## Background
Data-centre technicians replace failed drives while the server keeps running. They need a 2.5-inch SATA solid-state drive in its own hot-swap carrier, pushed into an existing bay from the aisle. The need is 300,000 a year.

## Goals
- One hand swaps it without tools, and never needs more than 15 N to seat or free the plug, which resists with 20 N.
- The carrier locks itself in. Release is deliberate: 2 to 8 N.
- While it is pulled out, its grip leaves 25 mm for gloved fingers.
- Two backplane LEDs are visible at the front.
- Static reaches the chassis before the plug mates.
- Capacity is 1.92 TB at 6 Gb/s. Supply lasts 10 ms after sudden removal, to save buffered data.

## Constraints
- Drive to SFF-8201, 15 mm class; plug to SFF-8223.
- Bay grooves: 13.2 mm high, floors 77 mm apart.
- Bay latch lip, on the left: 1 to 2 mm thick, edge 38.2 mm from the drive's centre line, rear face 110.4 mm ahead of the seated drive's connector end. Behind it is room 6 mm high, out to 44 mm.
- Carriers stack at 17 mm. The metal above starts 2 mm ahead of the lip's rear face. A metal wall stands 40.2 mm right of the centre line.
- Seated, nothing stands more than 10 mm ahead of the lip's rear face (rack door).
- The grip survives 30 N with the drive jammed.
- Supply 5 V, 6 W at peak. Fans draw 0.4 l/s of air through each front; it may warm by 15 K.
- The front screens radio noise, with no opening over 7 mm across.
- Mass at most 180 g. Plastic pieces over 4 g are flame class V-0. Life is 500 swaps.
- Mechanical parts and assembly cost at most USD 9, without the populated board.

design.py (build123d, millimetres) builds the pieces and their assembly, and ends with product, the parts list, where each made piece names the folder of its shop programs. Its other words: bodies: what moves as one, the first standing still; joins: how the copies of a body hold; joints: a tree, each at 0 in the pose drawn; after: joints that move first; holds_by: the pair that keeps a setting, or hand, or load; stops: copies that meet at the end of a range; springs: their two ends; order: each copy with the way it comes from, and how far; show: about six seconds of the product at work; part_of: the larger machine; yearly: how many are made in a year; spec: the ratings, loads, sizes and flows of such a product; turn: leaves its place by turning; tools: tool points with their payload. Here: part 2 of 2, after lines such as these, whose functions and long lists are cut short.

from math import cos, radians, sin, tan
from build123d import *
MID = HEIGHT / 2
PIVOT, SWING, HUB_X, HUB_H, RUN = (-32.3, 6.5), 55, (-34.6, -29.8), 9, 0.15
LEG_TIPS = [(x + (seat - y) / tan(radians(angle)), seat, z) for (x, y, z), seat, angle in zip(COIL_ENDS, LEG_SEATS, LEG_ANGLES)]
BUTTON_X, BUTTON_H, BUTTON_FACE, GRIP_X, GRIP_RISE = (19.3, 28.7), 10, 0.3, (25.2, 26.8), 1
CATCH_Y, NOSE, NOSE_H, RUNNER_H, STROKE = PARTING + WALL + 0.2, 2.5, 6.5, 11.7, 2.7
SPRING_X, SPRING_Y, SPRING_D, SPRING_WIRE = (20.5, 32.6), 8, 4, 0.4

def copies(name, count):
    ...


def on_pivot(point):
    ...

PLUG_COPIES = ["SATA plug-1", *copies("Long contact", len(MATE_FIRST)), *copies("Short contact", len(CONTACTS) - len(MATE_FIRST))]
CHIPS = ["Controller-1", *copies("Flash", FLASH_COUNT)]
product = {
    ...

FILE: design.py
    "joins": [
        ["Pivot pin-1", "Front body-1", "press"],
        *[["Front body-1", sheet, "stake"] for sheet in ("EMI shield-1", "Right liner-1")],  # the right pegs pass through both layers
        ["Right rail-1", "Right liner-1", "stake"], ["Left rail-1", "Left liner-1", "stake"],
        *[[part, "Board-1", "solder"] for part in CHIPS + PLUG_COPIES],
        # Each pad is self-adhesive on the base's side, and is squeezed by a fifth
        ["Controller thermal pad-1", "Drive base-1", "glue"], ["Flash thermal pad-1", "Drive base-1", "glue"],
        ["Label-1", "Drive lid-1", "glue"],
    ],

    "joints": [
        {"name": "button", "type": "slide", "on": "frame", "moves": "button", "at": [BUTTON_X[0], SPRING_Y, MID], "axis": [1, 0, 0], "range": [0, STROKE]},
        {"name": "lever", "type": "hinge", "on": "frame", "moves": "lever", "at": [*PIVOT, MID], "axis": [0, 0, -1], "range": [0, SWING],
         "after": {"button": STROKE}, "holds_by": ["Lever-1", "Release button-1"]},
    ],
    "stops": [
        {"joint": "button", "at": 0, "between": ["Release button-1", "Front body-1"]},
        {"joint": "button", "at": STROKE, "between": ["Release button-1", "Front body-1"]},
        {"joint": "lever", "at": SWING, "between": ["Lever-1", "Front body-1"]},
    ],
    "springs": [
        {"copy": "Button spring-1", "from": ["frame", [SPRING_X[1], SPRING_Y, MID]], "to": ["button", [SPRING_X[0], SPRING_Y, MID]]},
        {"copy": "Lever spring-1", "from": ["frame", on_pivot(LEG_TIPS[0])], "to": ["lever", on_pivot(LEG_TIPS[1])]},
    ],
    "order": [
        {"put": ["Front body-1"]},
        {"group": "lever", "steps": [{"put": ["Lever-1"]}, {"put": ["Lever spring-1"], "from": [0, 1, 0], "travel": 15}]},
        # The lever goes in open, and closing it winds the spring up. The front then lies face down in a nest until the pin is in
        {"put": ["@lever"], "turn": {"at": [*PIVOT, MID], "axis": [0, 0, -1], "angle": SWING}, "from": [0, -1, 0], "travel": 20},
        {"group": "button", "steps": [{"put": ["Release button-1"]}, {"put": ["Button spring-1"], "from": [1, 0, 0], "travel": 10}]},
        {"put": ["@button"], "path": [[STROKE - 0.2, 0, 0], [0, 20, 0]]},
        {"put": ["EMI shield-1"], "from": [0, 1, 0], "travel": 15},
        {"group": "right side", "steps": [
            {"put": ["Right rail-1"]},
            {"put": ["Upper light pipe-1", "Lower light pipe-1"], "from": [-1, 0, 0], "travel": 6},
            {"put": ["Right liner-1"], "from": [-1, 0, 0], "travel": 6}]},
        {"put": ["@right side"], "from": [0, 1, 0], "travel": 20},
        {"group": "left side", "steps": [{"put": ["Left rail-1"]}, {"put": ["Left liner-1"], "from": [1, 0, 0], "travel": 6}]},
        {"put": ["@left side"], "from": [0, 1, 0], "travel": 16},
        {"put": ["Pivot pin-1"], "from": [0, 0, -1], "travel": 16},
        {"group": "board", "steps": [
            {"put": ["Board-1"]},
            {"put": CHIPS, "from": [0, 0, -1], "travel": 8},
            {"put": PLUG_COPIES, "from": [0, 0, -1], "travel": 10}]},
        {"group": "drive", "steps": [
            {"put": ["Drive base-1"]},
            {"put": ["Controller thermal pad-1", "Flash thermal pad-1"], "from": [0, 0, 1], "travel": 10},
            {"put": ["@board"], "from": [0, 0, 1], "travel": 12},
            {"put": ["Drive lid-1"], "from": [0, 0, 1], "travel": 10},
            {"put": copies("Case screw", 4), "from": [0, 0, 1], "travel": 16},
            {"put": ["Label-1"], "from": [0, 0, 1], "travel": 5}]},
        {"put": ["@drive"], "from": [0, 0, 1], "travel": 20},
        {"put": copies("Right screw", 2), "from": [1, 0, 0], "travel": 10},
        {"put": copies("Left screw", 2), "from": [-1, 0, 0], "travel": 10},
    ],
    "show": [
        {"move": {"button": STROKE}, "seconds": 0.8},
        {"move": {"lever": 15}, "seconds": 0.4},
        {"move": {"lever": SWING, "button": 0}, "seconds": 1.6},
        {"move": {"lever": 7}, "seconds": 1.8},
        {"move": {"lever": 2.5, "button": 2.2}, "seconds": 0.4},
        {"move": {"lever": 0}, "seconds": 0.5},
        {"move": {"button": 0}, "seconds": 0.4},
    ],
    "spec": {
        "mates": [["Drive base-1", "drive 2.5"]],
        "swap": {"pull": [0, -1, 0], "grip": "Lever-1", "release": "button", "tools": False},
        # The air leaves the carrier's front before the drive, and passes outside its closed case
        "air": {"in": [0, -1, 0], "watts": 6, "rise": 15},
        "loads": [{"joint": "lever", "newtons": 30}],
        "volts": 5,
        "watts": 6,
        "grams": 150,
    },
}
